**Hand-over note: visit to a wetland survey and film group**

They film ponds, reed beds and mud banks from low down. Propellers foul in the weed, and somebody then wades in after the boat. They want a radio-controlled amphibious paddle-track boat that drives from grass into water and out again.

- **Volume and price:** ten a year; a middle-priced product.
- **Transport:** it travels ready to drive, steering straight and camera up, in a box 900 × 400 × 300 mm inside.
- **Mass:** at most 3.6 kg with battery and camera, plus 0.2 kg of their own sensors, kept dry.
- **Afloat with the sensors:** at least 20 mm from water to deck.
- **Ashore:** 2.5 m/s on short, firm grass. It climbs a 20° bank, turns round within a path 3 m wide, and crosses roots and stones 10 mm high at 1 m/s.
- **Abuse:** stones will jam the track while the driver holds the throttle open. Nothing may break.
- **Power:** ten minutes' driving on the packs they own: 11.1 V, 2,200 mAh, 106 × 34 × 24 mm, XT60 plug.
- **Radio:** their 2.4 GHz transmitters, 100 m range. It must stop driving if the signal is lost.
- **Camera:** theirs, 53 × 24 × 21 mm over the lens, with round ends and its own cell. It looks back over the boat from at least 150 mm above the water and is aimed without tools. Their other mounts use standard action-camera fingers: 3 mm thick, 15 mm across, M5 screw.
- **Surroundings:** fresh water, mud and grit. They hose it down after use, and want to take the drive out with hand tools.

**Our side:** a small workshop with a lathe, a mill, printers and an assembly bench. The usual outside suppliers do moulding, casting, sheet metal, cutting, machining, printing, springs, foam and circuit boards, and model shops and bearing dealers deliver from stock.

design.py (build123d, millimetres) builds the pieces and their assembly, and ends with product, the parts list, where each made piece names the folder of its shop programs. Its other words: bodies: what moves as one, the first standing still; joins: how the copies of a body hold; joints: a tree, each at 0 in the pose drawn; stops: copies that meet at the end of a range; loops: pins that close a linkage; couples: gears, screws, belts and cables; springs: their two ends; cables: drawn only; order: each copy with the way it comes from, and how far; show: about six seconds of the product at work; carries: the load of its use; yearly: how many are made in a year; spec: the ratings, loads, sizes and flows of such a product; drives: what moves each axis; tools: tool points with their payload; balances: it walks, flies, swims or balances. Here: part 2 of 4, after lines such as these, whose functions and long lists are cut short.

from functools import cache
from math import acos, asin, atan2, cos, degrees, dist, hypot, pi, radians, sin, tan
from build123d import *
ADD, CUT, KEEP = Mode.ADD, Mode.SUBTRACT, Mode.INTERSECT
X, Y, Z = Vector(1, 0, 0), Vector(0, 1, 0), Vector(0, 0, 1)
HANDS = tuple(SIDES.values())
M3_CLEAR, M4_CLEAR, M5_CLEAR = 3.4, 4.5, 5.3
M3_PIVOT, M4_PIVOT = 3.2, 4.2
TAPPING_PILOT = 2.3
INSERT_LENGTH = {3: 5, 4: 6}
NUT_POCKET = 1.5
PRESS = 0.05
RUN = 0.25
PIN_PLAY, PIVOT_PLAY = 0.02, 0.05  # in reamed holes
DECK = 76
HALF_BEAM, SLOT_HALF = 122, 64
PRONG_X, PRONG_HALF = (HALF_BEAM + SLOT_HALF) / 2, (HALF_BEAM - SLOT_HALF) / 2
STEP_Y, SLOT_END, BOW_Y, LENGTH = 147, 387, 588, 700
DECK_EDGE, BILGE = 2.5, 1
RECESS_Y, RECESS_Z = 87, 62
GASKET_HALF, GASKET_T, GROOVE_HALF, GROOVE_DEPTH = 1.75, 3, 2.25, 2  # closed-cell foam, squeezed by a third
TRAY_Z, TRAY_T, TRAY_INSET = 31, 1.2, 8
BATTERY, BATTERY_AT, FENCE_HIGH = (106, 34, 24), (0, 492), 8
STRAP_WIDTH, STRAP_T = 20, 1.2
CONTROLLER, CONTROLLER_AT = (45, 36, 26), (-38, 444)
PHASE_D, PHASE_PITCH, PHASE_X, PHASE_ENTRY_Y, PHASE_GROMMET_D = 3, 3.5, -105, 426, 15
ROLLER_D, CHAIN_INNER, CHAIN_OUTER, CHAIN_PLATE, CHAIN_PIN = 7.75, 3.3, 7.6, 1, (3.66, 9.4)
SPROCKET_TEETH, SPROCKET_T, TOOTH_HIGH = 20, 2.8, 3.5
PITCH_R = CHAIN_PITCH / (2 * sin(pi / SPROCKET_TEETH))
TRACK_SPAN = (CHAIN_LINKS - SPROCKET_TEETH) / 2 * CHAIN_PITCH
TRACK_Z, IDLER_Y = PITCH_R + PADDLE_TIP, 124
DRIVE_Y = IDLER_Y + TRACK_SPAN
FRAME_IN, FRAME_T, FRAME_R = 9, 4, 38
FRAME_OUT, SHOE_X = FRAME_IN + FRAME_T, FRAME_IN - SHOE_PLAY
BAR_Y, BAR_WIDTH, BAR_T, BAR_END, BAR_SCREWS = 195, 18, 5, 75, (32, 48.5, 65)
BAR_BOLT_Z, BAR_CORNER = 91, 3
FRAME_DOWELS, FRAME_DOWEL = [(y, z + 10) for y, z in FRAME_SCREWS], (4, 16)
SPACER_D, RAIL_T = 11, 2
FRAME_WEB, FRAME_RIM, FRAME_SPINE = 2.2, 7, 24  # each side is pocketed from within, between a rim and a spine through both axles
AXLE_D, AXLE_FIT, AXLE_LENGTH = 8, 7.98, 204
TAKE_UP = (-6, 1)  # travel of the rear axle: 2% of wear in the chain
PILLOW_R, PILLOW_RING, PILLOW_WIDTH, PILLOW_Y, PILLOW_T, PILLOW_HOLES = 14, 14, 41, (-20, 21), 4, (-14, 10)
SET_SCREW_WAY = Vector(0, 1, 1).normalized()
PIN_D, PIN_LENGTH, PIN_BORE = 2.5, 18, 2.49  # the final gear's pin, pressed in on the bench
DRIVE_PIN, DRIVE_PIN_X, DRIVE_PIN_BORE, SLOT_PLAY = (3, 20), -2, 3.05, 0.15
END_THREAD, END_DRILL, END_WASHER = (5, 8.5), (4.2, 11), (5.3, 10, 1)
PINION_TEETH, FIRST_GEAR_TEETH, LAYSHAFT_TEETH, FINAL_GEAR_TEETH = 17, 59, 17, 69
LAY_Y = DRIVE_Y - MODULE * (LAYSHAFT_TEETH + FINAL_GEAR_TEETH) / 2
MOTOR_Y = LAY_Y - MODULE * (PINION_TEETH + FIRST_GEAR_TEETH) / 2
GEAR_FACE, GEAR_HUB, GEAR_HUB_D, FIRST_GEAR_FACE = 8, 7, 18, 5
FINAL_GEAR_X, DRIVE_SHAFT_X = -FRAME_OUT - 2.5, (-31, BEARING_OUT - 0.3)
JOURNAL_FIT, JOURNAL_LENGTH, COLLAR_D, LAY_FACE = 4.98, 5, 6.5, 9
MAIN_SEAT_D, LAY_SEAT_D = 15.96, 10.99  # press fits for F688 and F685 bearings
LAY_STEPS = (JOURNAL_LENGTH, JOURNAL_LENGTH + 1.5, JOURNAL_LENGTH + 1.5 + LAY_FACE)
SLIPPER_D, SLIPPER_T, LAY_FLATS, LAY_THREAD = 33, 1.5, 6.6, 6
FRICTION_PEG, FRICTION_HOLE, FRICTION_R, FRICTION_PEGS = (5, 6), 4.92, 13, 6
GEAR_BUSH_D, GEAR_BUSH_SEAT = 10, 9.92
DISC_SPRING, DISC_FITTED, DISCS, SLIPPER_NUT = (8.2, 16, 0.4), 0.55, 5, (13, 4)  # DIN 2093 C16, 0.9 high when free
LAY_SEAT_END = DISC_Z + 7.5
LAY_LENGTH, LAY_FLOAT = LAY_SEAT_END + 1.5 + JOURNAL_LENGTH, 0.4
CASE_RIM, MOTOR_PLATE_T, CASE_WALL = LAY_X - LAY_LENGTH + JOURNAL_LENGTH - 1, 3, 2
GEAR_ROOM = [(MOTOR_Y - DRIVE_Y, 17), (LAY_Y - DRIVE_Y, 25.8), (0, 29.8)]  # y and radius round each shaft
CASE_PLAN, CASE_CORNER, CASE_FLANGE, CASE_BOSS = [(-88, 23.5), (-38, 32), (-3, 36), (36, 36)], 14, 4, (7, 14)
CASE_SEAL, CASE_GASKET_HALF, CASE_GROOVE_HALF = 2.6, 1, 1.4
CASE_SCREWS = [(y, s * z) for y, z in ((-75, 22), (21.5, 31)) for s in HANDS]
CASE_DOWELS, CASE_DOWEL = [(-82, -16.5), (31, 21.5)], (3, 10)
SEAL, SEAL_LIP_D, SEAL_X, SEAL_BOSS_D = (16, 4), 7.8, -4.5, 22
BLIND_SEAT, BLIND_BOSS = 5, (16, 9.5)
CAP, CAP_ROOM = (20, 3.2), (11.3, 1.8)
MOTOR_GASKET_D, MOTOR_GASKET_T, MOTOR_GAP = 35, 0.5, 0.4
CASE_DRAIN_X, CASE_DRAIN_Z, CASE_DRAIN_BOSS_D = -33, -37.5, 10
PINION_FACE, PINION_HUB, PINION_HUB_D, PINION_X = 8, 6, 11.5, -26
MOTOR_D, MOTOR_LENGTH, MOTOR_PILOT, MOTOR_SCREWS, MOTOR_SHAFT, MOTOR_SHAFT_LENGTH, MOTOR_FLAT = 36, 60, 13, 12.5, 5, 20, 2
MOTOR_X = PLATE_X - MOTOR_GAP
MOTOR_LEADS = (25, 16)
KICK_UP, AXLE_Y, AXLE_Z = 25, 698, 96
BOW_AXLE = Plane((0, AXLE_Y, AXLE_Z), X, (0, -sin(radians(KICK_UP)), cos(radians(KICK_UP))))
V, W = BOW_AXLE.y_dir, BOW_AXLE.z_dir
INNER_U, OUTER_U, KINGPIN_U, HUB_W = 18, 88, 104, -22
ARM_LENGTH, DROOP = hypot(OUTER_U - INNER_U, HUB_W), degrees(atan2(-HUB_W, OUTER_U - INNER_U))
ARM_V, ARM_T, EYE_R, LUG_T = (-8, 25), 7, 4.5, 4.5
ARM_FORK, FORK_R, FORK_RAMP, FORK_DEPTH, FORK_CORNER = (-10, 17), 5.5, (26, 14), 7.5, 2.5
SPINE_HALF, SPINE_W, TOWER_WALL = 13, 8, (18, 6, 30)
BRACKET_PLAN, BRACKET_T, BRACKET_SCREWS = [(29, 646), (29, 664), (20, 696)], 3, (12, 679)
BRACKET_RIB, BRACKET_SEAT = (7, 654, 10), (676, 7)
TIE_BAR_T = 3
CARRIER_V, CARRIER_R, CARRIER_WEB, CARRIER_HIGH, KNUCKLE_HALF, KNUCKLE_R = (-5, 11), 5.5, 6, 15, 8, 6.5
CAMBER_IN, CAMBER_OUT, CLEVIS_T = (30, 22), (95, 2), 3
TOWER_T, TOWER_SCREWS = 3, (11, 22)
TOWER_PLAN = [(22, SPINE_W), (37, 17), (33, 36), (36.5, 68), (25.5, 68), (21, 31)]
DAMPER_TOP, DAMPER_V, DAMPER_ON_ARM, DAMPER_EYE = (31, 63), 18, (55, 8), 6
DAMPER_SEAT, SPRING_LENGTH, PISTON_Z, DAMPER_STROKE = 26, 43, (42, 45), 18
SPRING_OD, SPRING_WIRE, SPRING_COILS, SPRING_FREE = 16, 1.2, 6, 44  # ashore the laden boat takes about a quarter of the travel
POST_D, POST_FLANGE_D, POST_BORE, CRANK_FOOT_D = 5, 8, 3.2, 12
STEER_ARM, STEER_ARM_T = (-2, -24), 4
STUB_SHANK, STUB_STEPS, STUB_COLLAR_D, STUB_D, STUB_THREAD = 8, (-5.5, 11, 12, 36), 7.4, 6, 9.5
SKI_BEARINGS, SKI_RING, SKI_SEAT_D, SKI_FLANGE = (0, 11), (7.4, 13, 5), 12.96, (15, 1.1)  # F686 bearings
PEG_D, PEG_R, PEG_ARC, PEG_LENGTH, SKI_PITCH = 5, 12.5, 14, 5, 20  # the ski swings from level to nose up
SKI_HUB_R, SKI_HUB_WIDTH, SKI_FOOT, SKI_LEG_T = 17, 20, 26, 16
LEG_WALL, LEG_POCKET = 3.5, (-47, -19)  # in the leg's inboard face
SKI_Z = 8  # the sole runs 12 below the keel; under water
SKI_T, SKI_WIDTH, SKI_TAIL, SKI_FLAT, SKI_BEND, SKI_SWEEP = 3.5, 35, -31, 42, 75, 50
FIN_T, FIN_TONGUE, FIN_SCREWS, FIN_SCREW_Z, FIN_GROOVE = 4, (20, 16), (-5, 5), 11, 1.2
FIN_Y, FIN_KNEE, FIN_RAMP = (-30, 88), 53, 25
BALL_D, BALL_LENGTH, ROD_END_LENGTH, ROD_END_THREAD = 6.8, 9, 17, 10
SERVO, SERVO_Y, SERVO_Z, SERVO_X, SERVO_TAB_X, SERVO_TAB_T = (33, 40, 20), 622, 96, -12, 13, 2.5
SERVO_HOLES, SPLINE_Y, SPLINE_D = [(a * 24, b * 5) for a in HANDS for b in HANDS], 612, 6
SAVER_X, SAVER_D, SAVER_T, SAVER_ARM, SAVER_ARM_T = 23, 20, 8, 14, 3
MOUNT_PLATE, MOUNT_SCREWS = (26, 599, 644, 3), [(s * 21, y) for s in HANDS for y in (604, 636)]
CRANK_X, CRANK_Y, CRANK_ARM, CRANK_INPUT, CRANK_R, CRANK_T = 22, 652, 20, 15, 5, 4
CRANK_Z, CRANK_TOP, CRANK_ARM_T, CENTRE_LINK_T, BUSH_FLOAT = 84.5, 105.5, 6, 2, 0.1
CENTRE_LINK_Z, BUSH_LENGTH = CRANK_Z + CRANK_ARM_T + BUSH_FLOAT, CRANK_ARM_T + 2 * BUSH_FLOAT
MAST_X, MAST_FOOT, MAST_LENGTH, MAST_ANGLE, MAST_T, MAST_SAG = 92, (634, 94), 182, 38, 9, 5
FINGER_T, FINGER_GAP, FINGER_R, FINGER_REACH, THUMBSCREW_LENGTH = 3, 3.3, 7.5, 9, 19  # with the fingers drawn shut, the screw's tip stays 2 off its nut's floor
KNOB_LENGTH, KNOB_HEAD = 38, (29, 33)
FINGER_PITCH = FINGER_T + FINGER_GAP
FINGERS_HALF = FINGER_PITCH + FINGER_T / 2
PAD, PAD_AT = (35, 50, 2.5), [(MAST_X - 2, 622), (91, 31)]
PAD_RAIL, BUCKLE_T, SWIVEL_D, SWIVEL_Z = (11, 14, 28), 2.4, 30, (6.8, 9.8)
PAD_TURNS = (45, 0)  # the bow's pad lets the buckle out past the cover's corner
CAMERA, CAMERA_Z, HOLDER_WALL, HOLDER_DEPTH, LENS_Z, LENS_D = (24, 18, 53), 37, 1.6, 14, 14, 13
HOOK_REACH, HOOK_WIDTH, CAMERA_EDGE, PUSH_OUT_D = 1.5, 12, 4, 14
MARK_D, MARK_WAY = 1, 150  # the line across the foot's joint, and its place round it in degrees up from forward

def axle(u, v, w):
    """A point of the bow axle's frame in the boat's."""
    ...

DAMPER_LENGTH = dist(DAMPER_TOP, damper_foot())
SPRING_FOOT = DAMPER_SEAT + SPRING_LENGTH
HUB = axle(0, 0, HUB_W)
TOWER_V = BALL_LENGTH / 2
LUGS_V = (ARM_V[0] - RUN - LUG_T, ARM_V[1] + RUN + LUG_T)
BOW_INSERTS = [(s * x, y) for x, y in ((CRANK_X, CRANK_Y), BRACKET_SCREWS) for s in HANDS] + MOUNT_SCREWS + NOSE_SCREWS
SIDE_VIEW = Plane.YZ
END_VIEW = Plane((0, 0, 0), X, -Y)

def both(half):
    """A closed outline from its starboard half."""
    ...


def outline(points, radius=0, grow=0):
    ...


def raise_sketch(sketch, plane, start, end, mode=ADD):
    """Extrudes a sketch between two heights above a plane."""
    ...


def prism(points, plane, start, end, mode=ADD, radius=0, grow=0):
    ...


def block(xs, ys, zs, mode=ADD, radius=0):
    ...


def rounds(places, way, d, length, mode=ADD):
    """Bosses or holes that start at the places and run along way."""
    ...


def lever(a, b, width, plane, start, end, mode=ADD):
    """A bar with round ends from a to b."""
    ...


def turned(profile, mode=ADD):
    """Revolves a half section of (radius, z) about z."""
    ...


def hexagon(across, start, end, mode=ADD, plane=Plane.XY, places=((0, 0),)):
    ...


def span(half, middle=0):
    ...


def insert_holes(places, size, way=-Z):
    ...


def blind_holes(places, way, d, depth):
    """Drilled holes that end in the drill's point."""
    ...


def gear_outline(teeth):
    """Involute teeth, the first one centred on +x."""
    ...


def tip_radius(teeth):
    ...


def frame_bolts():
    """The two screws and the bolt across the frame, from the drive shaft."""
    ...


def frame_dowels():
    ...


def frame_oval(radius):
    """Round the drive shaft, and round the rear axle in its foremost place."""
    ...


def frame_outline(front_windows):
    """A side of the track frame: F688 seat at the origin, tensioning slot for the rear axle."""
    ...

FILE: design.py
def frame_side(front_windows):
    """With three posts that clamp the slide rail."""
    with BuildSketch() as pockets:
        add(frame_oval(FRAME_R - FRAME_RIM))
        Rectangle(3 * TRACK_SPAN, FRAME_SPINE, mode=CUT)
        fillet(pockets.vertices().filter_by_position(Axis.Y, *span(FRAME_SPINE / 2 + 1)), 3)
    with BuildPart() as part:
        raise_sketch(frame_outline(front_windows), SIDE_VIEW, FRAME_IN, FRAME_OUT)
        raise_sketch(pockets.sketch, SIDE_VIEW, FRAME_IN, FRAME_OUT - FRAME_WEB, CUT)
        for bolt, dowel in zip(frame_bolts(), frame_dowels()):
            lever(bolt, dowel, SPACER_D, SIDE_VIEW, RAIL_T / 2, FRAME_OUT)
        rounds([(RAIL_T / 2, *frame_bolts()[-1])], X, SPACER_D, FRAME_OUT - RAIL_T / 2)
        rounds([(0, *frame_bolts()[-1])], X, M4_CLEAR, FRAME_OUT, CUT)
    return part.part


def make_frame_plate():
    """Comes off to the right for the chain and the sprockets, with the gear case left shut."""
    with BuildPart() as part:
        add(frame_side(True))
        rounds([(0, y, z) for y, z in frame_bolts()[:-1]], X, M4_CLEAR, FRAME_OUT, CUT)
        rounds([(0, y, z) for y, z in frame_dowels()], X, FRAME_DOWEL[0] + PIN_PLAY, FRAME_OUT, CUT)
    return part.part


def case_outline():
    return outline([(y, z) for z, y in both([(z, y) for y, z in CASE_PLAN])], CASE_CORNER)


def gear_room(grow=0):
    """An arc round each of the three shafts, with tangents between them."""
    circles = [(y, r + grow) for y, r in GEAR_ROOM]
    leans = [asin((r1 - r0) / (y1 - y0)) for (y0, r0), (y1, r1) in zip(circles, circles[1:])]

    def on(k, lean, s=1):
        return circles[k][0] - circles[k][1] * sin(lean), s * circles[k][1] * cos(lean)

    with BuildSketch() as sketch:
        with BuildLine():
            ThreePointArc(on(0, leans[0]), on(0, pi / 2), on(0, leans[0], -1))
            ThreePointArc(on(2, leans[1]), on(2, -pi / 2), on(2, leans[1], -1))
            for s in HANDS:
                ThreePointArc(on(1, leans[0], s), on(1, sum(leans) / 2, s), on(1, leans[1], s))
                for k, lean in enumerate(leans):
                    Line(on(k, lean, s), on(k + 1, lean, s))
        make_face()
    return sketch.sketch


def case_seal(half):
    with BuildSketch() as sketch:
        add(gear_room(CASE_SEAL + half))
        add(gear_room(CASE_SEAL - half), mode=CUT)
    return sketch.sketch


def make_gear_case():
    """The left side of the track frame, with the sealed case round the gears, which run dry. Every hole inside its gasket is blind or has a seal."""
    (boss_d, boss_length), lay, floor = CASE_BOSS, (-FRAME_OUT, LAY_Y - DRIVE_Y, 0), -GEAR_ROOM[-1][1]
    with BuildPart() as part:
        add(frame_side(False))
        mirror(about=Plane.YZ, mode=Mode.REPLACE)
        rounds([(SEAL_X, 0, 0)], -X, SEAL_BOSS_D, FRAME_OUT + SEAL_X)
        rounds([lay], X, *BLIND_BOSS)
        rounds([(CASE_DRAIN_X, 0, floor)], -Z, CASE_DRAIN_BOSS_D, floor - CASE_DRAIN_Z)
        raise_sketch(gear_room(CASE_WALL), SIDE_VIEW, CASE_RIM, -FRAME_OUT)
        raise_sketch(case_outline(), SIDE_VIEW, CASE_RIM, CASE_RIM + CASE_FLANGE)
        for y, z in CASE_SCREWS + CASE_DOWELS:
            lever((y, z), (GEAR_ROOM[0 if y < 0 else -1][0], 0), boss_d, SIDE_VIEW, CASE_RIM, CASE_RIM + boss_length)
        raise_sketch(gear_room(), SIDE_VIEW, CASE_RIM, -FRAME_OUT, CUT)
        raise_sketch(case_seal(CASE_GROOVE_HALF), SIDE_VIEW, CASE_RIM, CASE_RIM + GROOVE_DEPTH, CUT)
        for holes, d in ((CASE_SCREWS, TAPPING_PILOT), (CASE_DOWELS, CASE_DOWEL[0] - PRESS)):
            rounds([(CASE_RIM, y, z) for y, z in holes], X, d, boss_length, CUT)
        rounds([(-FRAME_OUT, 0, 0)], X, MAIN_SEAT_D, FRAME_OUT, CUT)  # F688 and lip seal
        blind_holes([lay], X, LAY_SEAT_D, BLIND_SEAT)  # F685 seat
        blind_holes([(-RAIL_T / 2, y, z) for y, z in frame_dowels()], -X, FRAME_DOWEL[0] - PRESS, FRAME_DOWEL[1] / 2)
        insert_holes([(-RAIL_T / 2, y, z) for y, z in frame_bolts()[:-1]], 4, -X)
        insert_holes([(CASE_DRAIN_X, 0, CASE_DRAIN_Z)], 4, Z)
    return part.part


def make_case_gasket():
    with BuildPart() as part:
        raise_sketch(case_seal(CASE_GASKET_HALF), Plane.XY, 0, GASKET_T)
    return part.part


def make_motor_plate():
    motor = MOTOR_Y - DRIVE_Y
    with BuildPart() as part:
        raise_sketch(case_outline(), Plane.XY, 0, MOTOR_PLATE_T)
        rounds([(x, y, 0) for x, y in [*CASE_SCREWS, (motor, MOTOR_SCREWS), (motor, -MOTOR_SCREWS)]], Z, M3_CLEAR, MOTOR_PLATE_T, CUT)
        rounds([(motor, 0, 0)], Z, MOTOR_PILOT, MOTOR_PLATE_T, CUT)
        rounds([(x, y, 0) for x, y in CASE_DOWELS], Z, CASE_DOWEL[0] + PIN_PLAY, MOTOR_PLATE_T, CUT)
        rounds([(LAY_Y - DRIVE_Y, 0, 0)], Z, LAY_SEAT_D, MOTOR_PLATE_T, CUT)  # F685 seat
    return part.part


def make_motor_gasket():
    """Shuts the motor's pilot and both of its screw holes."""
    with BuildPart() as part:
        rounds([(0, 0, 0)], Z, MOTOR_GASKET_D, MOTOR_GASKET_T)
        rounds([(0, 0, 0)], Z, MOTOR_PILOT, MOTOR_GASKET_T, CUT)
        rounds([(0, s * MOTOR_SCREWS, 0) for s in HANDS], Z, M3_PIVOT, MOTOR_GASKET_T, CUT)
    return part.part


def make_bearing_cap():
    """Bonded to the motor plate over the layshaft's outer bearing, whose ring centres it."""
    with BuildPart() as part:
        rounds([(0, 0, 0)], Z, *CAP)
        chamfer(part.edges().sort_by(Axis.Z)[-1], 0.5)
        rounds([(0, 0, 0)], Z, *CAP_ROOM, CUT)
    return part.part


def make_slide_rail():
    """Runs between the chain's inner plates and backs the rollers of both runs."""
    half = PITCH_R - ROLLER_D / 2 - 0.2
    with BuildPart() as part:
        with BuildSketch():
            with Locations((-TRACK_SPAN / 2, 0)):
                Rectangle(TRACK_SPAN - 64, 2 * half)
            with Locations((0, 0), (TAKE_UP[1] - TRACK_SPAN, 0)):
                Circle(PITCH_R + TOOTH_HIGH + 1.7, mode=CUT)
            fillet(vertices().group_by(Axis.Y)[0] + vertices().group_by(Axis.Y)[-1], 2.5)
            with Locations((-82, 0)):
                RectangleRounded(32, 56, 6, mode=CUT)
            with Locations(*frame_bolts()):
                Circle(M4_CLEAR / 2, mode=CUT)
            with Locations(*frame_dowels()):
                Circle(FRAME_DOWEL[0] / 2 + 0.1, mode=CUT)
        extrude(amount=RAIL_T)
    return part.part


def make_frame_bar():
    """Ties the track frame down to a buoyancy block."""
    knee, high = FRAME_OUT + BAR_T, BAR_BOLT_Z - DECK + 7
    with BuildPart() as part:
        prism([(FRAME_OUT, 0), (BAR_END, 0), (BAR_END, BAR_T), (knee + 4, BAR_T), (knee, BAR_T + 4), (knee, high), (FRAME_OUT, high)], END_VIEW, *span(BAR_WIDTH / 2))
        fillet(part.edges().filter_by(Axis.Z).group_by(Axis.X)[-1], BAR_CORNER)
        rounds([(x, 0, 0) for x in BAR_SCREWS], Z, M4_CLEAR, BAR_T, CUT)
        rounds([(FRAME_OUT, 0, BAR_BOLT_Z - DECK)], X, M4_CLEAR, BAR_T, CUT)
        hexagon(7.4, knee - NUT_POCKET, knee, CUT, SIDE_VIEW, [(0, BAR_BOLT_Z - DECK)])  # M4 nut or head
    return part.part


def axle_block():
    """Carries the rear axle; its slots set the chain's tension."""
    (aft, fore), floor, heel = PILLOW_Y, RECESS_Z - TRACK_Z, PILLOW_T - 1
    with BuildPart() as part:
        rounds([(0, 0, 0)], X, 2 * PILLOW_R, PILLOW_RING)
        block((0, PILLOW_RING), span(PILLOW_R), (floor, 0))
        prism([(aft + heel, floor), (fore, floor), (fore, floor + PILLOW_T), (aft, floor + PILLOW_T), (aft, floor + heel)], SIDE_VIEW, 0, PILLOW_WIDTH)
        split(bisect_by=Plane.XY.offset(floor))
        rounds([(0, 0, 0)], X, AXLE_D + 0.2, PILLOW_RING, CUT)
        for y in PILLOW_HOLES:
            lever(*((PRONG_X - SLOT_HALF, y - shift) for shift in TAKE_UP), M4_CLEAR, Plane.XY, floor, floor + PILLOW_T, CUT)
        rounds([X * PILLOW_RING / 2], SET_SCREW_WAY, M3_CLEAR, PILLOW_R, CUT)
        rounds([X * PILLOW_RING / 2 + SET_SCREW_WAY * (PILLOW_R - 0.5 - INSERT_LENGTH[3])], SET_SCREW_WAY, 4, PILLOW_R, CUT)
    return part.part


def make_right_axle_block():
    return axle_block()


def make_left_axle_block():
    with BuildPart() as part:
        add(axle_block())
        mirror(about=Plane.YZ, mode=Mode.REPLACE)
    return part.part


# Turned pieces: each half section is a list of (radius, z)

def stepped(steps, start=0, bore=0, edge=0.3):
    """Half section of a shaft from (diameter, end) steps, chamfered at both ends."""
    points, z = [], start
    for d, end in steps:
        points += [(d / 2, z), (d / 2, end)]
        z = end
    (r0, z0), (r1, z1) = points[0], points[-1]
    return [(bore / 2, z0), (r0 - edge, z0), (r0, z0 + edge), *points[1:-1], (r1, z1 - edge), (r1 - edge, z1), (bore / 2, z1)]


DRIVE_SHAFT_LENGTH = DRIVE_SHAFT_X[1] - DRIVE_SHAFT_X[0]
GEAR_PIN_X = FINAL_GEAR_X - GEAR_FACE - GEAR_HUB / 2
DRIVE_SHAFT_PINS = ((GEAR_PIN_X - DRIVE_SHAFT_X[0], PIN_BORE), (DRIVE_PIN_X - DRIVE_SHAFT_X[0], DRIVE_PIN_BORE))
DAMPER_POST_LENGTH = DAMPER_V + DAMPER_EYE / 2 + 0.2 - TOWER_V - TOWER_T
CRANK_POST_LENGTH = CRANK_TOP + RUN - DECK - BRACKET_T
REAR_AXLE = stepped([(AXLE_FIT, AXLE_LENGTH)], edge=0.8)
DRIVE_SHAFT = stepped([(AXLE_FIT, DRIVE_SHAFT_LENGTH)], edge=0.5)
LAYSHAFT = stepped([(JOURNAL_FIT, LAY_STEPS[0]), (COLLAR_D, LAY_STEPS[1]), (2 * tip_radius(LAYSHAFT_TEETH), LAY_STEPS[2]), (AXLE_FIT, LAY_SEAT_END),
                    (COLLAR_D, LAY_LENGTH - JOURNAL_LENGTH - LAY_FLOAT), (JOURNAL_FIT, LAY_LENGTH)])
PINION = stepped([(2 * tip_radius(PINION_TEETH), PINION_FACE), (PINION_HUB_D, PINION_FACE + PINION_HUB)], bore=MOTOR_SHAFT)
FIRST_GEAR = stepped([(2 * tip_radius(FIRST_GEAR_TEETH), FIRST_GEAR_FACE)], bore=GEAR_BUSH_SEAT)
FINAL_GEAR = stepped([(2 * tip_radius(FINAL_GEAR_TEETH), GEAR_FACE), (GEAR_HUB_D, GEAR_FACE + GEAR_HUB)], bore=AXLE_D)
STUB_AXLE = stepped([(STUB_SHANK, STUB_STEPS[1]), (STUB_COLLAR_D, STUB_STEPS[2]), (STUB_D, STUB_STEPS[3])], start=STUB_STEPS[0], edge=0.6)
DAMPER_POST = stepped([(POST_FLANGE_D, DAMPER_POST_LENGTH - DAMPER_EYE - 0.4), (POST_D - PIVOT_PLAY, DAMPER_POST_LENGTH)], bore=POST_BORE, edge=0.2)
CRANK_POST = stepped([(CRANK_FOOT_D, CRANK_Z - DECK - BRACKET_T), (POST_D - PIVOT_PLAY, CRANK_POST_LENGTH)], bore=POST_BORE, edge=0.2)
SKI_SLEEVE = stepped([(SKI_RING[0] + 0.6, SKI_BEARINGS[1] - SKI_RING[2])], bore=STUB_D + 0.1, edge=0.2)
LINK_BUSH = stepped([(POST_D - PIVOT_PLAY, BUSH_LENGTH)], bore=POST_BORE - 0.1, edge=0.2)


def cut_teeth(teeth, start, end):
    with BuildSketch() as gaps:
        Circle(tip_radius(teeth) + 1)
        add(gear_outline(teeth), mode=CUT)
    raise_sketch(gaps.sketch, Plane.XY, start, end, CUT)


def cross_hole(z, d, across):
    rounds([(-across / 2, 0, z)], X, d, across, CUT)


def make_rear_axle():
    with BuildPart() as part:
        turned(REAR_AXLE)
    return part.part


def make_drive_shaft():
    with BuildPart() as part:
        turned(DRIVE_SHAFT)
        for z, d in DRIVE_SHAFT_PINS:
            cross_hole(z, d, AXLE_D)
        blind_holes([(0, 0, DRIVE_SHAFT_LENGTH)], -Z, *END_DRILL)
        rounds([(0, 0, DRIVE_SHAFT_LENGTH)], -Z, *END_THREAD, CUT)  # M5
    return part.part


def make_layshaft():
    """Two flats key the slipper's plates, so that no drag reaches its nut, which is thread-locked once set. The end of their seat is threaded M8 x 1."""
    with BuildPart() as part:
        turned(LAYSHAFT)
        cut_teeth(LAYSHAFT_TEETH, *LAY_STEPS[1:])
        for s in HANDS:
            block(span(AXLE_D), span(1, s * (LAY_FLATS / 2 + 1)), (LAY_STEPS[2], LAY_LENGTH), CUT)
    return part.part


def make_pinion():
    with BuildPart() as part:
        turned(PINION)
        cut_teeth(PINION_TEETH, 0, PINION_FACE)
        rounds([(0, 0, PINION_FACE + PINION_HUB / 2)], X, 3, PINION_HUB_D, CUT)  # M3
    return part.part


def friction_pegs():
    return [(FRICTION_R * cos(a), FRICTION_R * sin(a)) for a in (2 * pi * k / FRICTION_PEGS for k in range(FRICTION_PEGS))]


def make_first_gear():
    """Turns on its bronze bush only while its pegs slip."""
    with BuildPart() as part:
        turned(FIRST_GEAR)
        cut_teeth(FIRST_GEAR_TEETH, 0, FIRST_GEAR_FACE)
        rounds([(x, y, 0) for x, y in friction_pegs()], Z, FRICTION_HOLE, FIRST_GEAR_FACE, CUT)
    return part.part


def make_slipper_plate():
    with BuildSketch() as hole:
        Circle(AXLE_D / 2 + 0.1)
        Rectangle(2 * AXLE_D, LAY_FLATS + 0.2, mode=KEEP)
    with BuildPart() as part:
        rounds([(0, 0, 0)], Z, SLIPPER_D, SLIPPER_T)
        raise_sketch(hole.sketch, Plane.XY, 0, SLIPPER_T, CUT)
    return part.part


def make_final_gear():
    with BuildPart() as part:
        turned(FINAL_GEAR)
        cut_teeth(FINAL_GEAR_TEETH, 0, GEAR_FACE)
        cross_hole(GEAR_FACE + GEAR_HUB / 2, PIN_D, GEAR_HUB_D)
    return part.part


def make_stub_axle():
    """The kingpin passes through its shank; the outer end is threaded M6."""
    with BuildPart() as part:
        turned(STUB_AXLE)
        cross_hole(0, M4_PIVOT, STUB_SHANK)
    return part.part


def make_damper_post():
    with BuildPart() as part:
        turned(DAMPER_POST)
    return part.part


def make_crank_post():
    with BuildPart() as part:
        turned(CRANK_POST)
    return part.part


def make_link_bush():
    with BuildPart() as part:
        turned(LINK_BUSH)
    return part.part


def make_ski_sleeve():
    with BuildPart() as part:
        turned(SKI_SLEEVE)
    return part.part


# Bow axle

def make_axle_bracket():
    """Stands on the foredeck and carries both wishbones and the damper tower."""
    across, (wall_half, wall_t, wall_w) = Plane(BOW_AXLE.origin, X, -V), TOWER_WALL
    keel = [(p.Y, p.Z) for p in (axle(0, LUGS_V[1] - 4, -SPINE_W), axle(0, LUGS_V[1] - 4, 0), axle(0, LUGS_V[0], 0))]
    with BuildPart() as part:
        prism(both(BRACKET_PLAN), Plane.XY, DECK, DECK + BRACKET_SEAT[1], radius=4)
        block(span(HALF_BEAM), (BOW_Y, BRACKET_SEAT[0]), (DECK + BRACKET_T, DECK + BRACKET_SEAT[1]), CUT)
        prism([(keel[-1][0] - 4, DECK), (LENGTH - DECK_EDGE, DECK), *keel], SIDE_VIEW, *span(SPINE_HALF - 4))
        block(span(BRACKET_RIB[0] / 2), (BRACKET_RIB[1], keel[-1][0] + 4), (DECK, DECK + BRACKET_RIB[2]))
        prism(both([(SPINE_HALF, -SPINE_W), (SPINE_HALF, SPINE_W)]), across, -LUGS_V[1], -LUGS_V[0], radius=2)
        for v in (LUGS_V[0] + LUG_T, LUGS_V[1]):
            lever((-INNER_U, 0), (INNER_U, 0), 11, across, -v, LUG_T - v)
        prism(both([(SPINE_HALF - 2, SPINE_W - 1), (wall_half, 16), (wall_half, wall_w)]), across, -TOWER_V, wall_t - TOWER_V)
        prism(both([(SPINE_HALF - 4, TOWER_V + TOWER_T + 3), (SPINE_HALF - 4, LUGS_V[1] - LUG_T)]), BOW_AXLE, -SPINE_W + 4, SPINE_W, CUT, radius=2)
        rounds([axle(s * INNER_U, LUGS_V[0], 0) for s in HANDS], V, M3_PIVOT, LUGS_V[1] - LUGS_V[0], CUT)
        rounds([axle(s * TOWER_SCREWS[0], TOWER_V, TOWER_SCREWS[1]) for s in HANDS], -V, M3_CLEAR, wall_t, CUT)
        rounds([(x, y, DECK) for x, y in BOW_INSERTS[:4]], Z, M3_CLEAR, BRACKET_SEAT[1], CUT)
    return part.part


def make_tie_bar():
    with BuildPart() as part:
        lever((-INNER_U, 0), (INNER_U, 0), 11, Plane.XY, 0, TIE_BAR_T)
        rounds([(s * INNER_U, 0, 0) for s in HANDS], Z, M3_CLEAR, TIE_BAR_T, CUT)
    return part.part


def make_damper_tower():
    with BuildPart() as part:
        prism(both(TOWER_PLAN), Plane.XY, 0, TOWER_T, radius=5)
        rounds([(s * u, w, 0) for u, w in (DAMPER_TOP, CAMBER_IN, TOWER_SCREWS) for s in HANDS], Z, M3_CLEAR, TOWER_T, CUT)
    return part.part


def make_right_wishbone():
    """From the inner pivot along +x, with a deep fork for the carrier and two lugs for the damper. Its solid plate is the torsion spring that takes a knock on the ski."""
    (aft, fore), (seat, high), gap, (fork_aft, fork_fore) = ARM_V, DAMPER_ON_ARM, DAMPER_EYE / 2 + RUN, ARM_FORK
    side = [(0, ARM_T / 2), (ARM_LENGTH - FORK_RAMP[0], ARM_T / 2), (ARM_LENGTH - FORK_RAMP[1], FORK_R), (ARM_LENGTH, FORK_R)]
    notch = [(x, v + s * RUN) for x, s, v in ((ARM_LENGTH - FORK_DEPTH, -1, CARRIER_V[0]), (2 * ARM_LENGTH, -1, CARRIER_V[0]), (2 * ARM_LENGTH, 1, CARRIER_V[1]), (ARM_LENGTH - FORK_DEPTH, 1, CARRIER_V[1]))]
    with BuildPart() as part:
        prism([(0, aft), (9, aft), (ARM_LENGTH - 14, fork_aft), (ARM_LENGTH, fork_aft), (ARM_LENGTH, fork_fore), (ARM_LENGTH - 4, fork_fore), (seat + 5, fore), (0, fore)], Plane.XY, *span(FORK_R))
        prism([*side, *((x, -z) for x, z in reversed(side))], END_VIEW, *span(ARM_LENGTH), KEEP)
        rounds([(0, aft, 0)], Y, 2 * EYE_R, fore - aft)
        rounds([(ARM_LENGTH, fork_aft, 0)], Y, 2 * FORK_R, fork_fore - fork_aft)
        prism(notch, Plane.XY, *span(FORK_R), CUT, radius=FORK_CORNER)
        rounds([(seat, DAMPER_V - gap, high)], Y, 2 * high - ARM_T, 2 * gap, CUT)
        for s in HANDS:
            ends = -DAMPER_V + s * gap, -DAMPER_V + s * (fore - DAMPER_V)
            prism([(seat - 7, 0), (seat + 5, 0), (seat + 4, high), (seat - 4, high)], END_VIEW, *ends)
            rounds([(seat, -ends[0], high)], -s * Y, 8, abs(ends[1] - ends[0]))
        rounds([(0, aft, 0), (seat, 0, high)], Y, M3_PIVOT, fore - aft, CUT)
        rounds([(ARM_LENGTH, fork_aft, 0)], Y, M4_PIVOT, fore - aft, CUT)
    return part.part


def make_left_wishbone():
    with BuildPart() as part:
        add(make_right_wishbone())
        mirror(about=Plane.YZ, mode=Mode.REPLACE)
    return part.part

def make_right_hub_carrier():
    """A C round the knuckle, hinged to the wishbone at the origin, with a clevis for the camber link. Its width lies forward, clear of the steering arm."""
    kingpin, (cu, cw), half = KINGPIN_U - OUTER_U, (CAMBER_OUT[0] - OUTER_U, CAMBER_OUT[1] - HUB_W), BALL_LENGTH / 2
    aft, fore = CARRIER_V
    with BuildPart() as part:
        prism([(-EYE_R, aft), (CARRIER_WEB, aft), (kingpin, -CARRIER_R), (kingpin, CARRIER_R), (CARRIER_WEB, fore), (-EYE_R, fore)], Plane.XY, *span(CARRIER_HIGH))
        rounds([(kingpin, 0, -CARRIER_HIGH)], Z, 2 * CARRIER_R, 2 * CARRIER_HIGH)
        prism([(x, s * (KNUCKLE_HALF + RUN)) for x, s in ((CARRIER_WEB, -1), (2 * kingpin, -1), (2 * kingpin, 1), (CARRIER_WEB, 1))], END_VIEW, *span(kingpin), CUT, radius=1)
        prism([(0, KNUCKLE_HALF + 2), (cu + EYE_R, KNUCKLE_HALF + 2), (cu + EYE_R, cw), (cu - EYE_R, cw)], END_VIEW, *span(half + CLEVIS_T))
        rounds([(cu, -half - CLEVIS_T, cw)], Y, 2 * EYE_R, 2 * (half + CLEVIS_T))
        block((-EYE_R, kingpin), span(half), (cw - 8, cw + EYE_R), CUT)
        rounds([(cu, -half - CLEVIS_T, cw)], Y, M3_PIVOT, 2 * (half + CLEVIS_T), CUT)
        rounds([(0, aft, 0)], Y, M4_PIVOT, fore - aft, CUT)
        rounds([(kingpin, 0, -CARRIER_HIGH)], Z, M4_PIVOT, 2 * CARRIER_HIGH, CUT)
    return part.part


def make_left_hub_carrier():
    with BuildPart() as part:
        add(make_right_hub_carrier())
        mirror(about=Plane.YZ, mode=Mode.REPLACE)
    return part.part


def make_right_knuckle():
    """Turns on the kingpin, with a trailing steering arm and the curved peg that limits the ski's pitch."""
    face = STUB_STEPS[1]
    with BuildPart() as part:
        rounds([(0, 0, -KNUCKLE_HALF)], Z, 2 * KNUCKLE_R, 2 * KNUCKLE_HALF)
        lever((0, 0), (-PEG_R + 2, 0), 2 * KNUCKLE_R - 0.4, SIDE_VIEW, 0, face)
        prism([(0, -KNUCKLE_R - 1), (0, -2 * PEG_R), (face - 3, -2 * PEG_R)], Plane.XY, -KNUCKLE_HALF, 0, CUT)
        lever((0, 0), STEER_ARM, 8, Plane.XY, KNUCKLE_HALF - STEER_ARM_T, KNUCKLE_HALF)
        with BuildSketch(SIDE_VIEW.offset(face)):
            SlotArc(Edge.make_circle(PEG_R, start_angle=180 - PEG_ARC, end_angle=180 + PEG_ARC), PEG_D)
        extrude(amount=STUB_STEPS[2] - face + PEG_LENGTH, dir=X)
        rounds([(face, 0, 0)], -X, STUB_SHANK - PRESS, face + KNUCKLE_R, CUT)
        rounds([(0, 0, -KNUCKLE_HALF)], Z, M4_PIVOT, 2 * KNUCKLE_HALF, CUT)
        rounds([(*STEER_ARM, -KNUCKLE_HALF)], Z, M3_PIVOT, 2 * KNUCKLE_HALF, CUT)
    return part.part


def make_left_knuckle():
    with BuildPart() as part:
        add(make_right_knuckle())
        mirror(about=Plane.YZ, mode=Mode.REPLACE)
    return part.part


def make_ski_hub():
    """A round head on two flanged 6 x 13 x 5 bearings, and a leg down to the ski. Either of its two curved slots takes the knuckle's peg."""
    foot, middle, play = SKI_Z + SKI_T - HUB.Z, SKI_LEG_T / 2, 0.3
    swing = SKI_PITCH / 2 + PEG_ARC - degrees(play / PEG_R)
    with BuildPart() as part:
        rounds([(0, 0, 0)], X, 2 * SKI_HUB_R, SKI_HUB_WIDTH)
        fillet(part.edges().sort_by(Axis.X)[-1], 3)
        prism(both([(SKI_FOOT / 2, foot), (SKI_FOOT / 2, 0)]), SIDE_VIEW, 0, SKI_LEG_T)
        rounds([(0, 0, 0)], X, SKI_SEAT_D, SKI_HUB_WIDTH, CUT)
        rounds([(SKI_FLANGE[1], 0, 0)], -X, SKI_FLANGE[0] + 0.6, SKI_FLANGE[1], CUT)
        rounds([(SKI_BEARINGS[1] + SKI_RING[2] - SKI_FLANGE[1], 0, 0)], X, SKI_FLANGE[0] + 1, SKI_HUB_WIDTH, CUT)
        with BuildSketch(SIDE_VIEW):
            for centre in (180 + KICK_UP - SKI_PITCH / 2, SKI_PITCH / 2 - KICK_UP):
                SlotArc(Edge.make_circle(PEG_R, start_angle=centre - swing, end_angle=centre + swing), PEG_D + 2 * play)
        extrude(amount=PEG_LENGTH + 0.5, dir=X, mode=CUT)
        prism(both([(SKI_FOOT / 2 - LEG_WALL, z) for z in LEG_POCKET]), SIDE_VIEW, 0, SKI_LEG_T - LEG_WALL, CUT, radius=3)
        block(span(FIN_T / 2 + 0.2, middle), span(FIN_TONGUE[0] / 2 + 0.2), (foot, foot - SKI_T + FIN_TONGUE[1] + 0.5), CUT)
        screws = [(middle, y, SKI_Z + FIN_SCREW_Z - HUB.Z) for y in FIN_SCREWS]
        rounds(screws, X, M3_PIVOT, middle, CUT)
        rounds(screws, -X, TAPPING_PILOT, middle, CUT)
    return part.part


def under_ski(aft, fore):
    """All that lies below the floor of the groove in the ski's sole."""
    radius = SKI_BEND - FIN_GROOVE
    nose = (fore, SKI_BEND - radius * cos(asin((fore - SKI_FLAT) / radius)))
    with BuildSketch() as sketch:
        with BuildLine():
            Polyline(nose, (fore, -2 * SKI_Z), (aft, -2 * SKI_Z), (aft, FIN_GROOVE), (SKI_FLAT, FIN_GROOVE))
            TangentArc((SKI_FLAT, FIN_GROOVE), nose, tangent=(1, 0))
        make_face()
    return sketch.sketch


def make_ski():
    """A groove along the sole holds the fin sideways."""
    radius = SKI_BEND - SKI_T / 2
    tip = SKI_FLAT + radius * sin(radians(SKI_SWEEP))
    with BuildPart() as part:
        with BuildSketch(SIDE_VIEW):
            with BuildLine():
                flat = Line((SKI_TAIL, SKI_T / 2), (SKI_FLAT, SKI_T / 2))
                TangentArc(flat @ 1, (tip, SKI_BEND - radius * cos(radians(SKI_SWEEP))), tangent=(1, 0))
                offset(amount=SKI_T / 2)
            make_face()
        extrude(amount=SKI_WIDTH / 2, both=True)
        prism(both([(SKI_WIDTH / 2, SKI_TAIL - 5), (SKI_WIDTH / 2, tip - 3), (SKI_WIDTH / 2 - 7, tip + 5)]), Plane.XY, -1, SKI_BEND, KEEP)
        raise_sketch(under_ski(FIN_Y[0] - RUN, FIN_Y[1] + RUN), SIDE_VIEW, *span(FIN_T / 2 + 0.2), CUT)
        block(span(FIN_T / 2 + 0.2), span(FIN_TONGUE[0] / 2 + 0.2), (0, SKI_T), CUT)
    return part.part


def make_fin():
    """A shallow keel afloat and the runner ashore. It bears well ahead of the pivot, a ramp lifts it over steps, and its tongue holds the ski against the hub."""
    (aft, fore), (width, top) = FIN_Y, FIN_TONGUE
    with BuildPart() as part:
        with BuildSketch():
            Polygon((aft, SKI_BEND), (aft, -SKI_Z), (FIN_KNEE, -SKI_Z), (fore, (fore - FIN_KNEE) * tan(radians(FIN_RAMP)) - SKI_Z), (fore, SKI_BEND), align=None)
            for corner, radius in (((aft, -SKI_Z), 4), ((FIN_KNEE, -SKI_Z), 30), ((fore, 0), 4)):
                fillet(vertices().sort_by_distance(corner)[0], radius)
            add(under_ski(aft, fore), mode=KEEP)
            with Locations((0, (top - 4) / 2)):
                RectangleRounded(width, top + 4, 1.5)
            with Locations(*((y, FIN_SCREW_Z) for y in FIN_SCREWS)):
                Circle(M3_PIVOT / 2, mode=CUT)
        extrude(amount=FIN_T)
    return part.part


def make_spring():
    with BuildPart() as part:
        turned([(SPRING_OD / 2 - SPRING_WIRE, 0), (SPRING_OD / 2, 0), (SPRING_OD / 2, SPRING_LENGTH), (SPRING_OD / 2 - SPRING_WIRE, SPRING_LENGTH)])
    return part.part


# Steering

def bellcrank(driven):
    high = CRANK_TOP - CRANK_Z
    with BuildPart() as part:
        rounds([(0, 0, 0)], Z, 2 * CRANK_R, high)
        lever((0, 0), (0, CRANK_ARM), 2 * EYE_R, Plane.XY, 0, CRANK_ARM_T)
        if driven:
            lever((0, 0), (CRANK_INPUT, 0), 8, Plane.XY, high - CRANK_T, high)
            rounds([(CRANK_INPUT, 0, high - CRANK_T)], Z, M3_PIVOT, CRANK_T, CUT)
        rounds([(0, 0, 0), (0, CRANK_ARM, 0)], Z, POST_D, high, CUT)
    return part.part


def make_driven_bellcrank():
    return bellcrank(True)


def make_idler_bellcrank():
    return bellcrank(False)


def make_centre_link():
    """The tie rods' screws clamp a bush under each end: the pivots in the bellcranks' arms."""
    with BuildPart() as part:
        lever((-CRANK_X, 0), (CRANK_X, 0), 2 * CRANK_R, Plane.XY, 0, CENTRE_LINK_T)
        rounds([(s * CRANK_X, 0, 0) for s in HANDS], Z, M3_PIVOT, CENTRE_LINK_T, CUT)
    return part.part


def make_servo_mount():
    half, aft, fore, thick = MOUNT_PLATE
    posts, bed, reach = (SERVO_TAB_X - 11, SERVO_TAB_X), SERVO_Z - SERVO[2] / 2, SERVO[1] / 2 + RUN
    with BuildPart() as part:
        block(span(half), (aft, fore), (DECK, DECK + thick), radius=4)
        for x in (SERVO_X, posts[1] - 4):
            block((x, x + 4), span(reach, SERVO_Y), (DECK, bed))
        for s in HANDS:
            block(posts, (SERVO_Y + s * reach, SERVO_Y + s * (reach + 7.5)), (DECK + thick if s > 0 else DECK, SERVO_Z + SERVO[2] / 2))
        block(posts, (fore - 4, fore + 1), (DECK, DECK + thick))
        rounds([(SERVO_TAB_X, SERVO_Y + y, SERVO_Z + z) for y, z in SERVO_HOLES], -X, TAPPING_PILOT, 9, CUT)
        rounds([(x, y, DECK) for x, y in MOUNT_SCREWS], Z, M3_CLEAR, thick, CUT)
    return part.part


# Mast

def fingers(count, centre, root):
    """Two or three fingers about an axis along x, from centre to root in the side view. Three carry a pocket that holds the nut."""
    way = (Vector(root) - Vector(centre)).normalized()
    side = Vector(-way.Y, way.X) * FINGER_R
    for k in range(count):
        x = (k - (count - 1) / 2) * FINGER_PITCH
        rounds([(x - FINGER_T / 2, *centre)], X, 2 * FINGER_R, FINGER_T)
        prism([Vector(centre) + side, Vector(root) + side, Vector(root) - side, Vector(centre) - side], SIDE_VIEW, *span(FINGER_T / 2, x))
    if count == 3:
        rounds([(FINGERS_HALF, *centre)], X, 13, FINGER_T)
        hexagon(8.4, FINGERS_HALF, FINGERS_HALF + FINGER_T, CUT, SIDE_VIEW, [centre])
    rounds([(-FINGERS_HALF, *centre)], X, M5_CLEAR, 2 * FINGERS_HALF, CUT)


def setting_line(centre, way):
    """A shallow groove across the fingers' round ends; it runs straight through when the mast stands at its setting."""
    a = radians(way)
    rounds([(-FINGERS_HALF, centre[0] + FINGER_R * cos(a), centre[1] + FINGER_R * sin(a))], X, MARK_D, 2 * FINGERS_HALF, CUT)


def make_mast():
    """A slightly bowed channel along +y, with two fingers at its foot and three at its head."""
    a, b, neck = FINGER_REACH + 2, MAST_LENGTH - FINGER_REACH - 2, 10

    def band(low, high, start, end):
        with BuildSketch() as sketch:
            with BuildLine():
                for z in (low, high):
                    ThreePointArc((start, z), (MAST_LENGTH / 2, z - MAST_SAG), (end, z))
                for y in (start, end):
                    Line((y, low), (y, high))
            make_face()
        return sketch.sketch

    with BuildPart() as part:
        raise_sketch(band(*span(MAST_T / 2), a + neck, b - neck), SIDE_VIEW, *span(FINGERS_HALF))
        raise_sketch(band(-MAST_T, MAST_T / 2 - 3, a + neck + 2, b - neck - 2), SIDE_VIEW, *span(FINGERS_HALF - 2.5), CUT)
        for end, inner in ((a, a + neck), (b, b - neck)):
            prism([(end, -FINGER_R), (inner, -MAST_T / 2), (inner, MAST_T / 2), (end, FINGER_R)], SIDE_VIEW, *span(FINGERS_HALF))
        fingers(2, (0, 0), (a, 0))
        setting_line((0, 0), MARK_WAY - MAST_ANGLE)
        fingers(3, (MAST_LENGTH, 0), (b, 0))
    return part.part


def camera_outline(grow=0):
    with BuildSketch() as sketch:
        with Locations((0, CAMERA_Z)):
            SlotOverall(CAMERA[2] + 2 * grow, CAMERA[0] + 2 * grow, rotation=90)
    return sketch.sketch


def make_camera_holder():
    """A cup whose two sprung hooks reach over the camera's face; a finger pushes the camera out through the back."""
    back, side = -CAMERA[1] / 2, CAMERA[0] / 2
    inner, outer, lean = side + 0.2, side + 0.2 + HOLDER_WALL, asin(1 - HOOK_REACH / CAMERA_EDGE)
    point = back + CAMERA_EDGE * (1 - cos(lean)) - 0.1
    hook = [(inner, 0), (inner, point + (HOOK_REACH + 0.2) * tan(lean)), (side - HOOK_REACH, point), (side - HOOK_REACH, point - 0.4), (inner + 0.6, point - 3.6), (outer, point - 3.6), (outer, 0)]
    with BuildPart() as part:
        raise_sketch(camera_outline(HOLDER_WALL + 0.2), END_VIEW, back - HOLDER_WALL, back + HOLDER_DEPTH)
        fingers(2, (0, 0), (0, CAMERA_Z - CAMERA[2] / 2 + 2))
        raise_sketch(camera_outline(0.2), END_VIEW, back, -back, CUT)
        for s in HANDS:
            prism([(s * x, y) for x, y in hook], Plane.XY, *span(HOOK_WIDTH / 2, CAMERA_Z))
        with Locations(*((0, back + 2, z) for z in span(HOOK_WIDTH / 2 + 0.5, CAMERA_Z))):
            Box(2 * CAMERA[0], 2 * HOLDER_DEPTH, 1, mode=CUT)
        rounds([(0, -back, CAMERA_Z)], Y, PUSH_OUT_D, HOLDER_WALL, CUT)
    return part.part


# Bought parts

@cache
def screw(d, length, kind="cap"):
    """ISO 4762 cap screw, ISO 7380 button head or pan-head tapping screw."""
    head, high, key = {("cap", 3): (5.5, 3, 2.5), ("cap", 4): (7, 4, 3), ("button", 3): (5.7, 1.65, 2), ("button", 4): (7.6, 2.2, 2.5), ("button", 5): (9.5, 2.75, 3), ("tapping", 2.9): (5.5, 2.4, 2)}[kind, d]
    crown, rim = (head / 2 - 0.25, high - 0.3) if kind == "cap" else (key * 0.75, high * 0.45)
    tip = [(0.3, -length), (d / 2, 0.8 * d - length)] if kind == "tapping" else [(0.38 * d, -length), (d / 2, 0.12 * d - length)]
    with BuildPart() as part:
        turned([(0, -length), *tip, (d / 2, 0), (head / 2, 0), (head / 2, rim), (crown, high), (0, high)])
        hexagon(key, high * 0.45, high, CUT)
    return part.part


@cache
def set_screw(length):
    with BuildPart() as part:
        turned([(0, -length), (1.15, -length), (1.5, 0.35 - length), (1.5, 0), (0, 0)])
        hexagon(1.5, -1.5, 0, CUT)
    return part.part


@cache
def locknut(d):
    across, metal, high = {3: (5.5, 2.4, 4), 4: (7, 3.2, 5), 6: (10, 5.2, 7)}[d]
    with BuildPart() as part:
        hexagon(across, 0, metal)
        turned([(0, 0), (across / 2, 0), (across * 0.6, across * 0.07), (across * 0.6, metal), (0, metal)], KEEP)
        turned([(0, metal), (across * 0.47, metal), (across * 0.4, high), (0, high)])
        rounds([(0, 0, 0)], Z, d, high, CUT)
    return part.part


@cache
def plain_nut(d, across, high):
    with BuildPart() as part:
        hexagon(across, 0, high)
        rounds([(0, 0, 0)], Z, d, high, CUT)
    return part.part


def make_disc_spring():
    (bore, outside, thick), land = DISC_SPRING, 0.3
    with BuildPart() as part:
        turned([(bore / 2, DISC_FITTED - thick), (outside / 2 - land, 0), (outside / 2, 0), (outside / 2, thick), (bore / 2 + land, DISC_FITTED), (bore / 2, DISC_FITTED)])
    return part.part


def make_shaft_seal():
    """Its lip faces the water, at z = 0."""
    (outside, width), lip = SEAL, SEAL_LIP_D / 2
    r = outside / 2
    with BuildPart() as part:
        turned([(r - 1, 0), (r, 0), (r, width), (lip + 0.6, width), (lip + 0.6, 2), (lip, 1), (lip + 0.6, 0.3), (lip + 1.8, 0.3), (lip + 1.8, width - 1.2), (r - 1, width - 1.2)])
    return part.part


def make_dome_nut():
    with BuildPart() as part:
        hexagon(8, 0, 4)
        rounds([(0, 0, 4)], Z, 7.6, 2.2)
        with Locations((0, 0, 6.2)):
            Sphere(3.8)
        rounds([(0, 0, 0)], Z, 5, 6, CUT)
    return part.part


@cache
def ring(bore, outside, start, end):
    """A washer, insert, pin, rod or inner bearing ring."""
    with BuildPart() as part:
        turned([(bore / 2, start), (outside / 2, start), (outside / 2, end), (bore / 2, end)])
    return part.part


@cache
def outer_ring(inner, outside, width, flange=0, flange_t=0):
    """A bearing's outer ring with its seals; a flange lies at z = 0."""
    land = outside / 2 - (outside - inner) / 5
    with BuildPart() as part:
        turned([(inner / 2 + 0.03, 0.3), (land, 0.3), (land, 0), (outside / 2, 0), (outside / 2, width), (land, width), (land, width - 0.3), (inner / 2 + 0.03, width - 0.3)])
        if flange:
            turned([(land, 0), (flange / 2, 0), (flange / 2, flange_t), (land, flange_t)])
    return part.part


def make_motor_stator():
    """The can, with its face on z = 0 and the lead boot at its far end."""
    r, boot = MOTOR_D / 2, MOTOR_X - PHASE_X
    with BuildPart() as part:
        turned([(0, 2.5), (MOTOR_PILOT / 2 - 0.02, 2.5), (MOTOR_PILOT / 2 - 0.02, 0), (r - 0.6, 0), (r, -0.6), (r, -41), (r - 0.5, -41), (r - 0.5, -42), (r, -42),
                (r, 2 - MOTOR_LENGTH), (r - 2, -MOTOR_LENGTH), (0, -MOTOR_LENGTH)])
        prism([(-4, 4), (10, -2), (MOTOR_LEADS[0], MOTOR_LEADS[1] - 5), (MOTOR_LEADS[0], MOTOR_LEADS[1] + 4), (2, r + 2)], Plane.XY, -boot - 6, -boot + 6, radius=1.5)
        rounds([(0, 0, 2.5)], -Z, MOTOR_SHAFT + 0.04, 9, CUT)
        rounds([(0, 0, -6)], -Z, 17, 42, CUT)
        rounds([(0, s * MOTOR_SCREWS, 0) for s in HANDS], -Z, 3, 6, CUT)
    return part.part


def make_motor_rotor():
    with BuildPart() as part:
        turned([(0, -47.9), (8, -47.9), (8, -6.1), (MOTOR_SHAFT / 2 - 0.01, -6.1), (MOTOR_SHAFT / 2 - 0.01, MOTOR_SHAFT_LENGTH), (0, MOTOR_SHAFT_LENGTH)])
        block((MOTOR_FLAT, MOTOR_SHAFT), span(MOTOR_SHAFT), (5, MOTOR_SHAFT_LENGTH), CUT)
    return part.part


def make_servo_case():
    top, spline = SERVO_X + SERVO[0], SPLINE_Y - SERVO_Y
    with BuildPart() as part:
        block((SERVO_X, top), span(SERVO[1] / 2), span(SERVO[2] / 2))
        fillet(part.edges(), 1.2)
        block((SERVO_TAB_X, SERVO_TAB_X + SERVO_TAB_T), span(27.5), span(9))
        rounds([(top, spline, 0)], X, 13, 1.5)
        rounds([(top - 6, spline, 0)], X, SPLINE_D + 0.06, 8, CUT)
        rounds([(top - 8, spline, 0)], X, 10, 3, CUT)
        rounds([(SERVO_TAB_X, y, z) for y, z in SERVO_HOLES], X, M3_CLEAR, SERVO_TAB_T, CUT)
    return part.part


def make_servo_output():
    """25-tooth spline, tapped M3; z = 0 is where the saver begins."""
    with BuildPart() as part:
        turned([(0, -9.9), (4.9, -9.9), (4.9, -7.1), (SPLINE_D / 2, -7.1), (SPLINE_D / 2, 4), (1.5, 4), (1.5, -3), (0, -3)])
    return part.part


def make_servo_saver():
    with BuildPart() as part:
        rounds([(0, 0, 0)], Z, SAVER_D, SAVER_T)
        chamfer(part.edges().sort_by(Axis.Z)[0], 1)
        lever((0, 0), (SAVER_ARM + 0.5, 0), 8, Plane.XY, SAVER_T - SAVER_ARM_T, SAVER_T)
        rounds([(0, 0, 0)], Z, SPLINE_D, 4, CUT)
        rounds([(0, 0, 0), (SAVER_ARM, 0, 0)], Z, M3_PIVOT, SAVER_T, CUT)
        rounds([(0, 0, 6)], Z, 7, SAVER_T, CUT)
    return part.part


def make_rod_end():
    with BuildPart() as part:
        lever((0, 0), (0.1, 0), 10, Plane.XY, *span(1.5))
        block((0, 7), span(2.5), span(1.5))
        rounds([(6, 0, 0)], X, 5.6, ROD_END_LENGTH - 6)
        Sphere(BALL_D / 2 + 0.04, mode=CUT)
        rounds([(ROD_END_LENGTH, 0, 0)], -X, 3, ROD_END_THREAD, CUT)
    return part.part


def make_pivot_ball():
    half = BALL_LENGTH / 2
    with BuildPart() as part:
        Sphere(BALL_D / 2)
        turned([(0, -half), (2.7, -half), (2.7, 0.6 - half), (2.05, 1 - half), (2.05, half - 1), (2.7, half - 0.6), (2.7, half), (0, half)])
        rounds([(0, 0, -half)], Z, 3.1, BALL_LENGTH, CUT)
    return part.part


def make_damper_body():
    """From the upper eye along +z."""
    with BuildPart() as part:
        turned([(0, 4.5), (5.5, 4.5), (7.5, 6.5), (7.5, 17), (6, 17), (6, DAMPER_SEAT - 3), (8.5, DAMPER_SEAT - 3), (8.5, DAMPER_SEAT), (6.5, DAMPER_SEAT), (6.5, DAMPER_SEAT + 2),
                (6, DAMPER_SEAT + 2), (6, PISTON_Z[1] + 4), (0, PISTON_Z[1] + 4)])
        lever((0, 0), (0, 3), 2 * EYE_R, END_VIEW, *span(DAMPER_EYE / 2))
        rounds([(0, -DAMPER_EYE, 0)], Y, POST_D, 2 * DAMPER_EYE, CUT)
        rounds([(0, 0, PISTON_Z[1])], -Z, 10, PISTON_Z[1] - PISTON_Z[0] + DAMPER_STROKE, CUT)
        rounds([(0, 0, PISTON_Z[1])], Z, 3.06, 4, CUT)
    return part.part


def make_damper_rod():
    with BuildPart() as part:
        turned([(0, PISTON_Z[0]), (4.97, PISTON_Z[0]), (4.97, PISTON_Z[1]), (1.5, PISTON_Z[1]), (1.5, SPRING_FOOT + 7), (0, SPRING_FOOT + 7)])
    return part.part


def make_damper_eye():
    seat = SPRING_FOOT
    with BuildPart() as part:
        turned([(0, seat - 2), (6.5, seat - 2), (6.5, seat), (8.5, seat), (8.5, seat + 1.5), (2.8, seat + 4), (2.8, DAMPER_LENGTH - 2), (0, DAMPER_LENGTH - 2)])
        rounds([(0, -DAMPER_EYE / 2, DAMPER_LENGTH)], Y, 7, DAMPER_EYE)
        rounds([(0, -DAMPER_EYE / 2, DAMPER_LENGTH)], Y, 3.1, DAMPER_EYE, CUT)
        rounds([(0, 0, seat - 2)], Z, 3, 10, CUT)
    return part.part


def make_camera_pad():
    """Flat adhesive action-camera mount."""
    (width, length, thick), (inner, outer, rail) = PAD, PAD_RAIL
    top = thick + BUCKLE_T + 0.1
    with BuildPart() as part:
        block(span(width / 2), span(length / 2), (0, thick), radius=15)
        chamfer(part.edges().group_by(Axis.Z)[-1], 1)
        for s in HANDS:
            prism([(s * x, z) for x, z in ((inner, thick), (outer + 1, thick), (outer, top + 1.5), (inner - 3, top + 1.5), (inner - 3, top), (inner, top))], END_VIEW, *span(rail / 2))
        block(span(1.5), span(length / 2 - 5), (thick, thick + 1))
    return part.part


def make_buckle():
    """Its tongue slides into the pad until two barbs spring out past the rails; its swivel head is locked with the fingers fore and aft."""
    (inner, outer, rail), floor = PAD_RAIL, PAD[2]
    pivot, x, middle = (MAST_FOOT[0] - PAD_AT[0][1], MAST_FOOT[1] - DECK), inner - 0.1, PAD_AT[0][0] - MAST_X
    with BuildPart() as tongue:
        prism(both([(x - 1.5, rail / 2 + 9), (x + 0.7, rail / 2 + 1), (x + 0.7, rail / 2), (x, rail / 2), (x, -rail / 2), (outer, -rail / 2), (outer, -rail / 2 - 7)]), Plane.XY, floor, floor + BUCKLE_T)
        for s in HANDS:
            block(span(0.6, s * (x - 2.9)), (-2, rail), (floor, floor + BUCKLE_T), CUT)
        block(span(1.6), span(rail), (floor, floor + 1.1), CUT)
        block(span(inner - 3.8), (-rail / 2 - 7, rail / 2 + 6), (floor + BUCKLE_T, SWIVEL_Z[0]), radius=2)
    with BuildPart() as part:
        rounds([(middle, 0, SWIVEL_Z[0])], Z, SWIVEL_D, SWIVEL_Z[1] - SWIVEL_Z[0])
        fillet(part.edges().sort_by(Axis.Z)[-1], 1.5)
        block(span(FINGERS_HALF), (0, pivot[0] + FINGER_R), SWIVEL_Z)
        fingers(3, pivot, (pivot[0], SWIVEL_Z[0]))
        setting_line(pivot, MARK_WAY)  # filed on the bench
        with Locations((middle, 0, 0)):
            add(tongue.part, rotation=(0, 0, PAD_TURNS[0]))
    return part.part


def make_thumbscrew():
    """M5; its hexagon head shows between the wings of the knob."""
    with BuildPart() as part:
        turned([(0, -THUMBSCREW_LENGTH), (1.9, -THUMBSCREW_LENGTH), (2.5, 0.6 - THUMBSCREW_LENGTH), (2.5, KNOB_HEAD[0]), (0, KNOB_HEAD[0])])
        hexagon(8, *KNOB_HEAD)
    return part.part


def make_thumbscrew_knob():
    with BuildPart() as part:
        turned([(0, 0), (4.5, 0), (4.5, 4), (3.5, 8), (3.5, 24), (5, KNOB_HEAD[0]), (0, KNOB_HEAD[0])])
        turned([(0, KNOB_HEAD[1]), (5, KNOB_HEAD[1]), (5, KNOB_LENGTH), (0, KNOB_LENGTH)])
        for k in range(3):
            prism([(0, 23), (3, 23), (8.5, KNOB_HEAD[1]), (8.5, KNOB_LENGTH), (0, KNOB_LENGTH)], Plane.XZ.rotated((0, 0, 120 * k)), *span(1.8))
        rounds([(0, 0, 0)], Z, 5, KNOB_HEAD[0], CUT)
        hexagon(8, *KNOB_HEAD, CUT)
    return part.part


def make_camera():
    with BuildPart() as part:
        raise_sketch(camera_outline(), END_VIEW, *span(CAMERA[1] / 2))
        fillet(part.faces().sort_by(Axis.Y)[0].edges(), CAMERA_EDGE)
    return part.part


def make_lens():
    with BuildPart() as part:
        rounds([(0, 0, 0)], Z, LENS_D, 3)
        fillet(part.edges().sort_by(Axis.Z)[-1], 2.5)
    return part.part


def cased(size, radius):
    block(span(size[0] / 2), span(size[1] / 2), (0, size[2]), radius=radius)


def make_battery():
    with BuildPart() as part:
        cased(BATTERY, 3)
    return part.part


def strap(half, high):
    """Round the tray and what lies on it; the sensors' strap is drawn closed on the empty tray."""
    with BuildPart() as part:
        loop = both([(half, -TRAY_T), (half, high)])
        prism(loop, SIDE_VIEW, *span(STRAP_WIDTH / 2), radius=STRAP_T, grow=STRAP_T)
        prism(loop, SIDE_VIEW, *span(STRAP_WIDTH / 2), CUT)
    return part.part


def make_controller():
    with BuildPart() as part:
        cased(CONTROLLER, 3)
        with Locations((-8, 0, CONTROLLER[2])):
            with GridLocations(5, 1, 5, 1):
                Box(2.5, CONTROLLER[1], 14, mode=CUT)
    return part.part
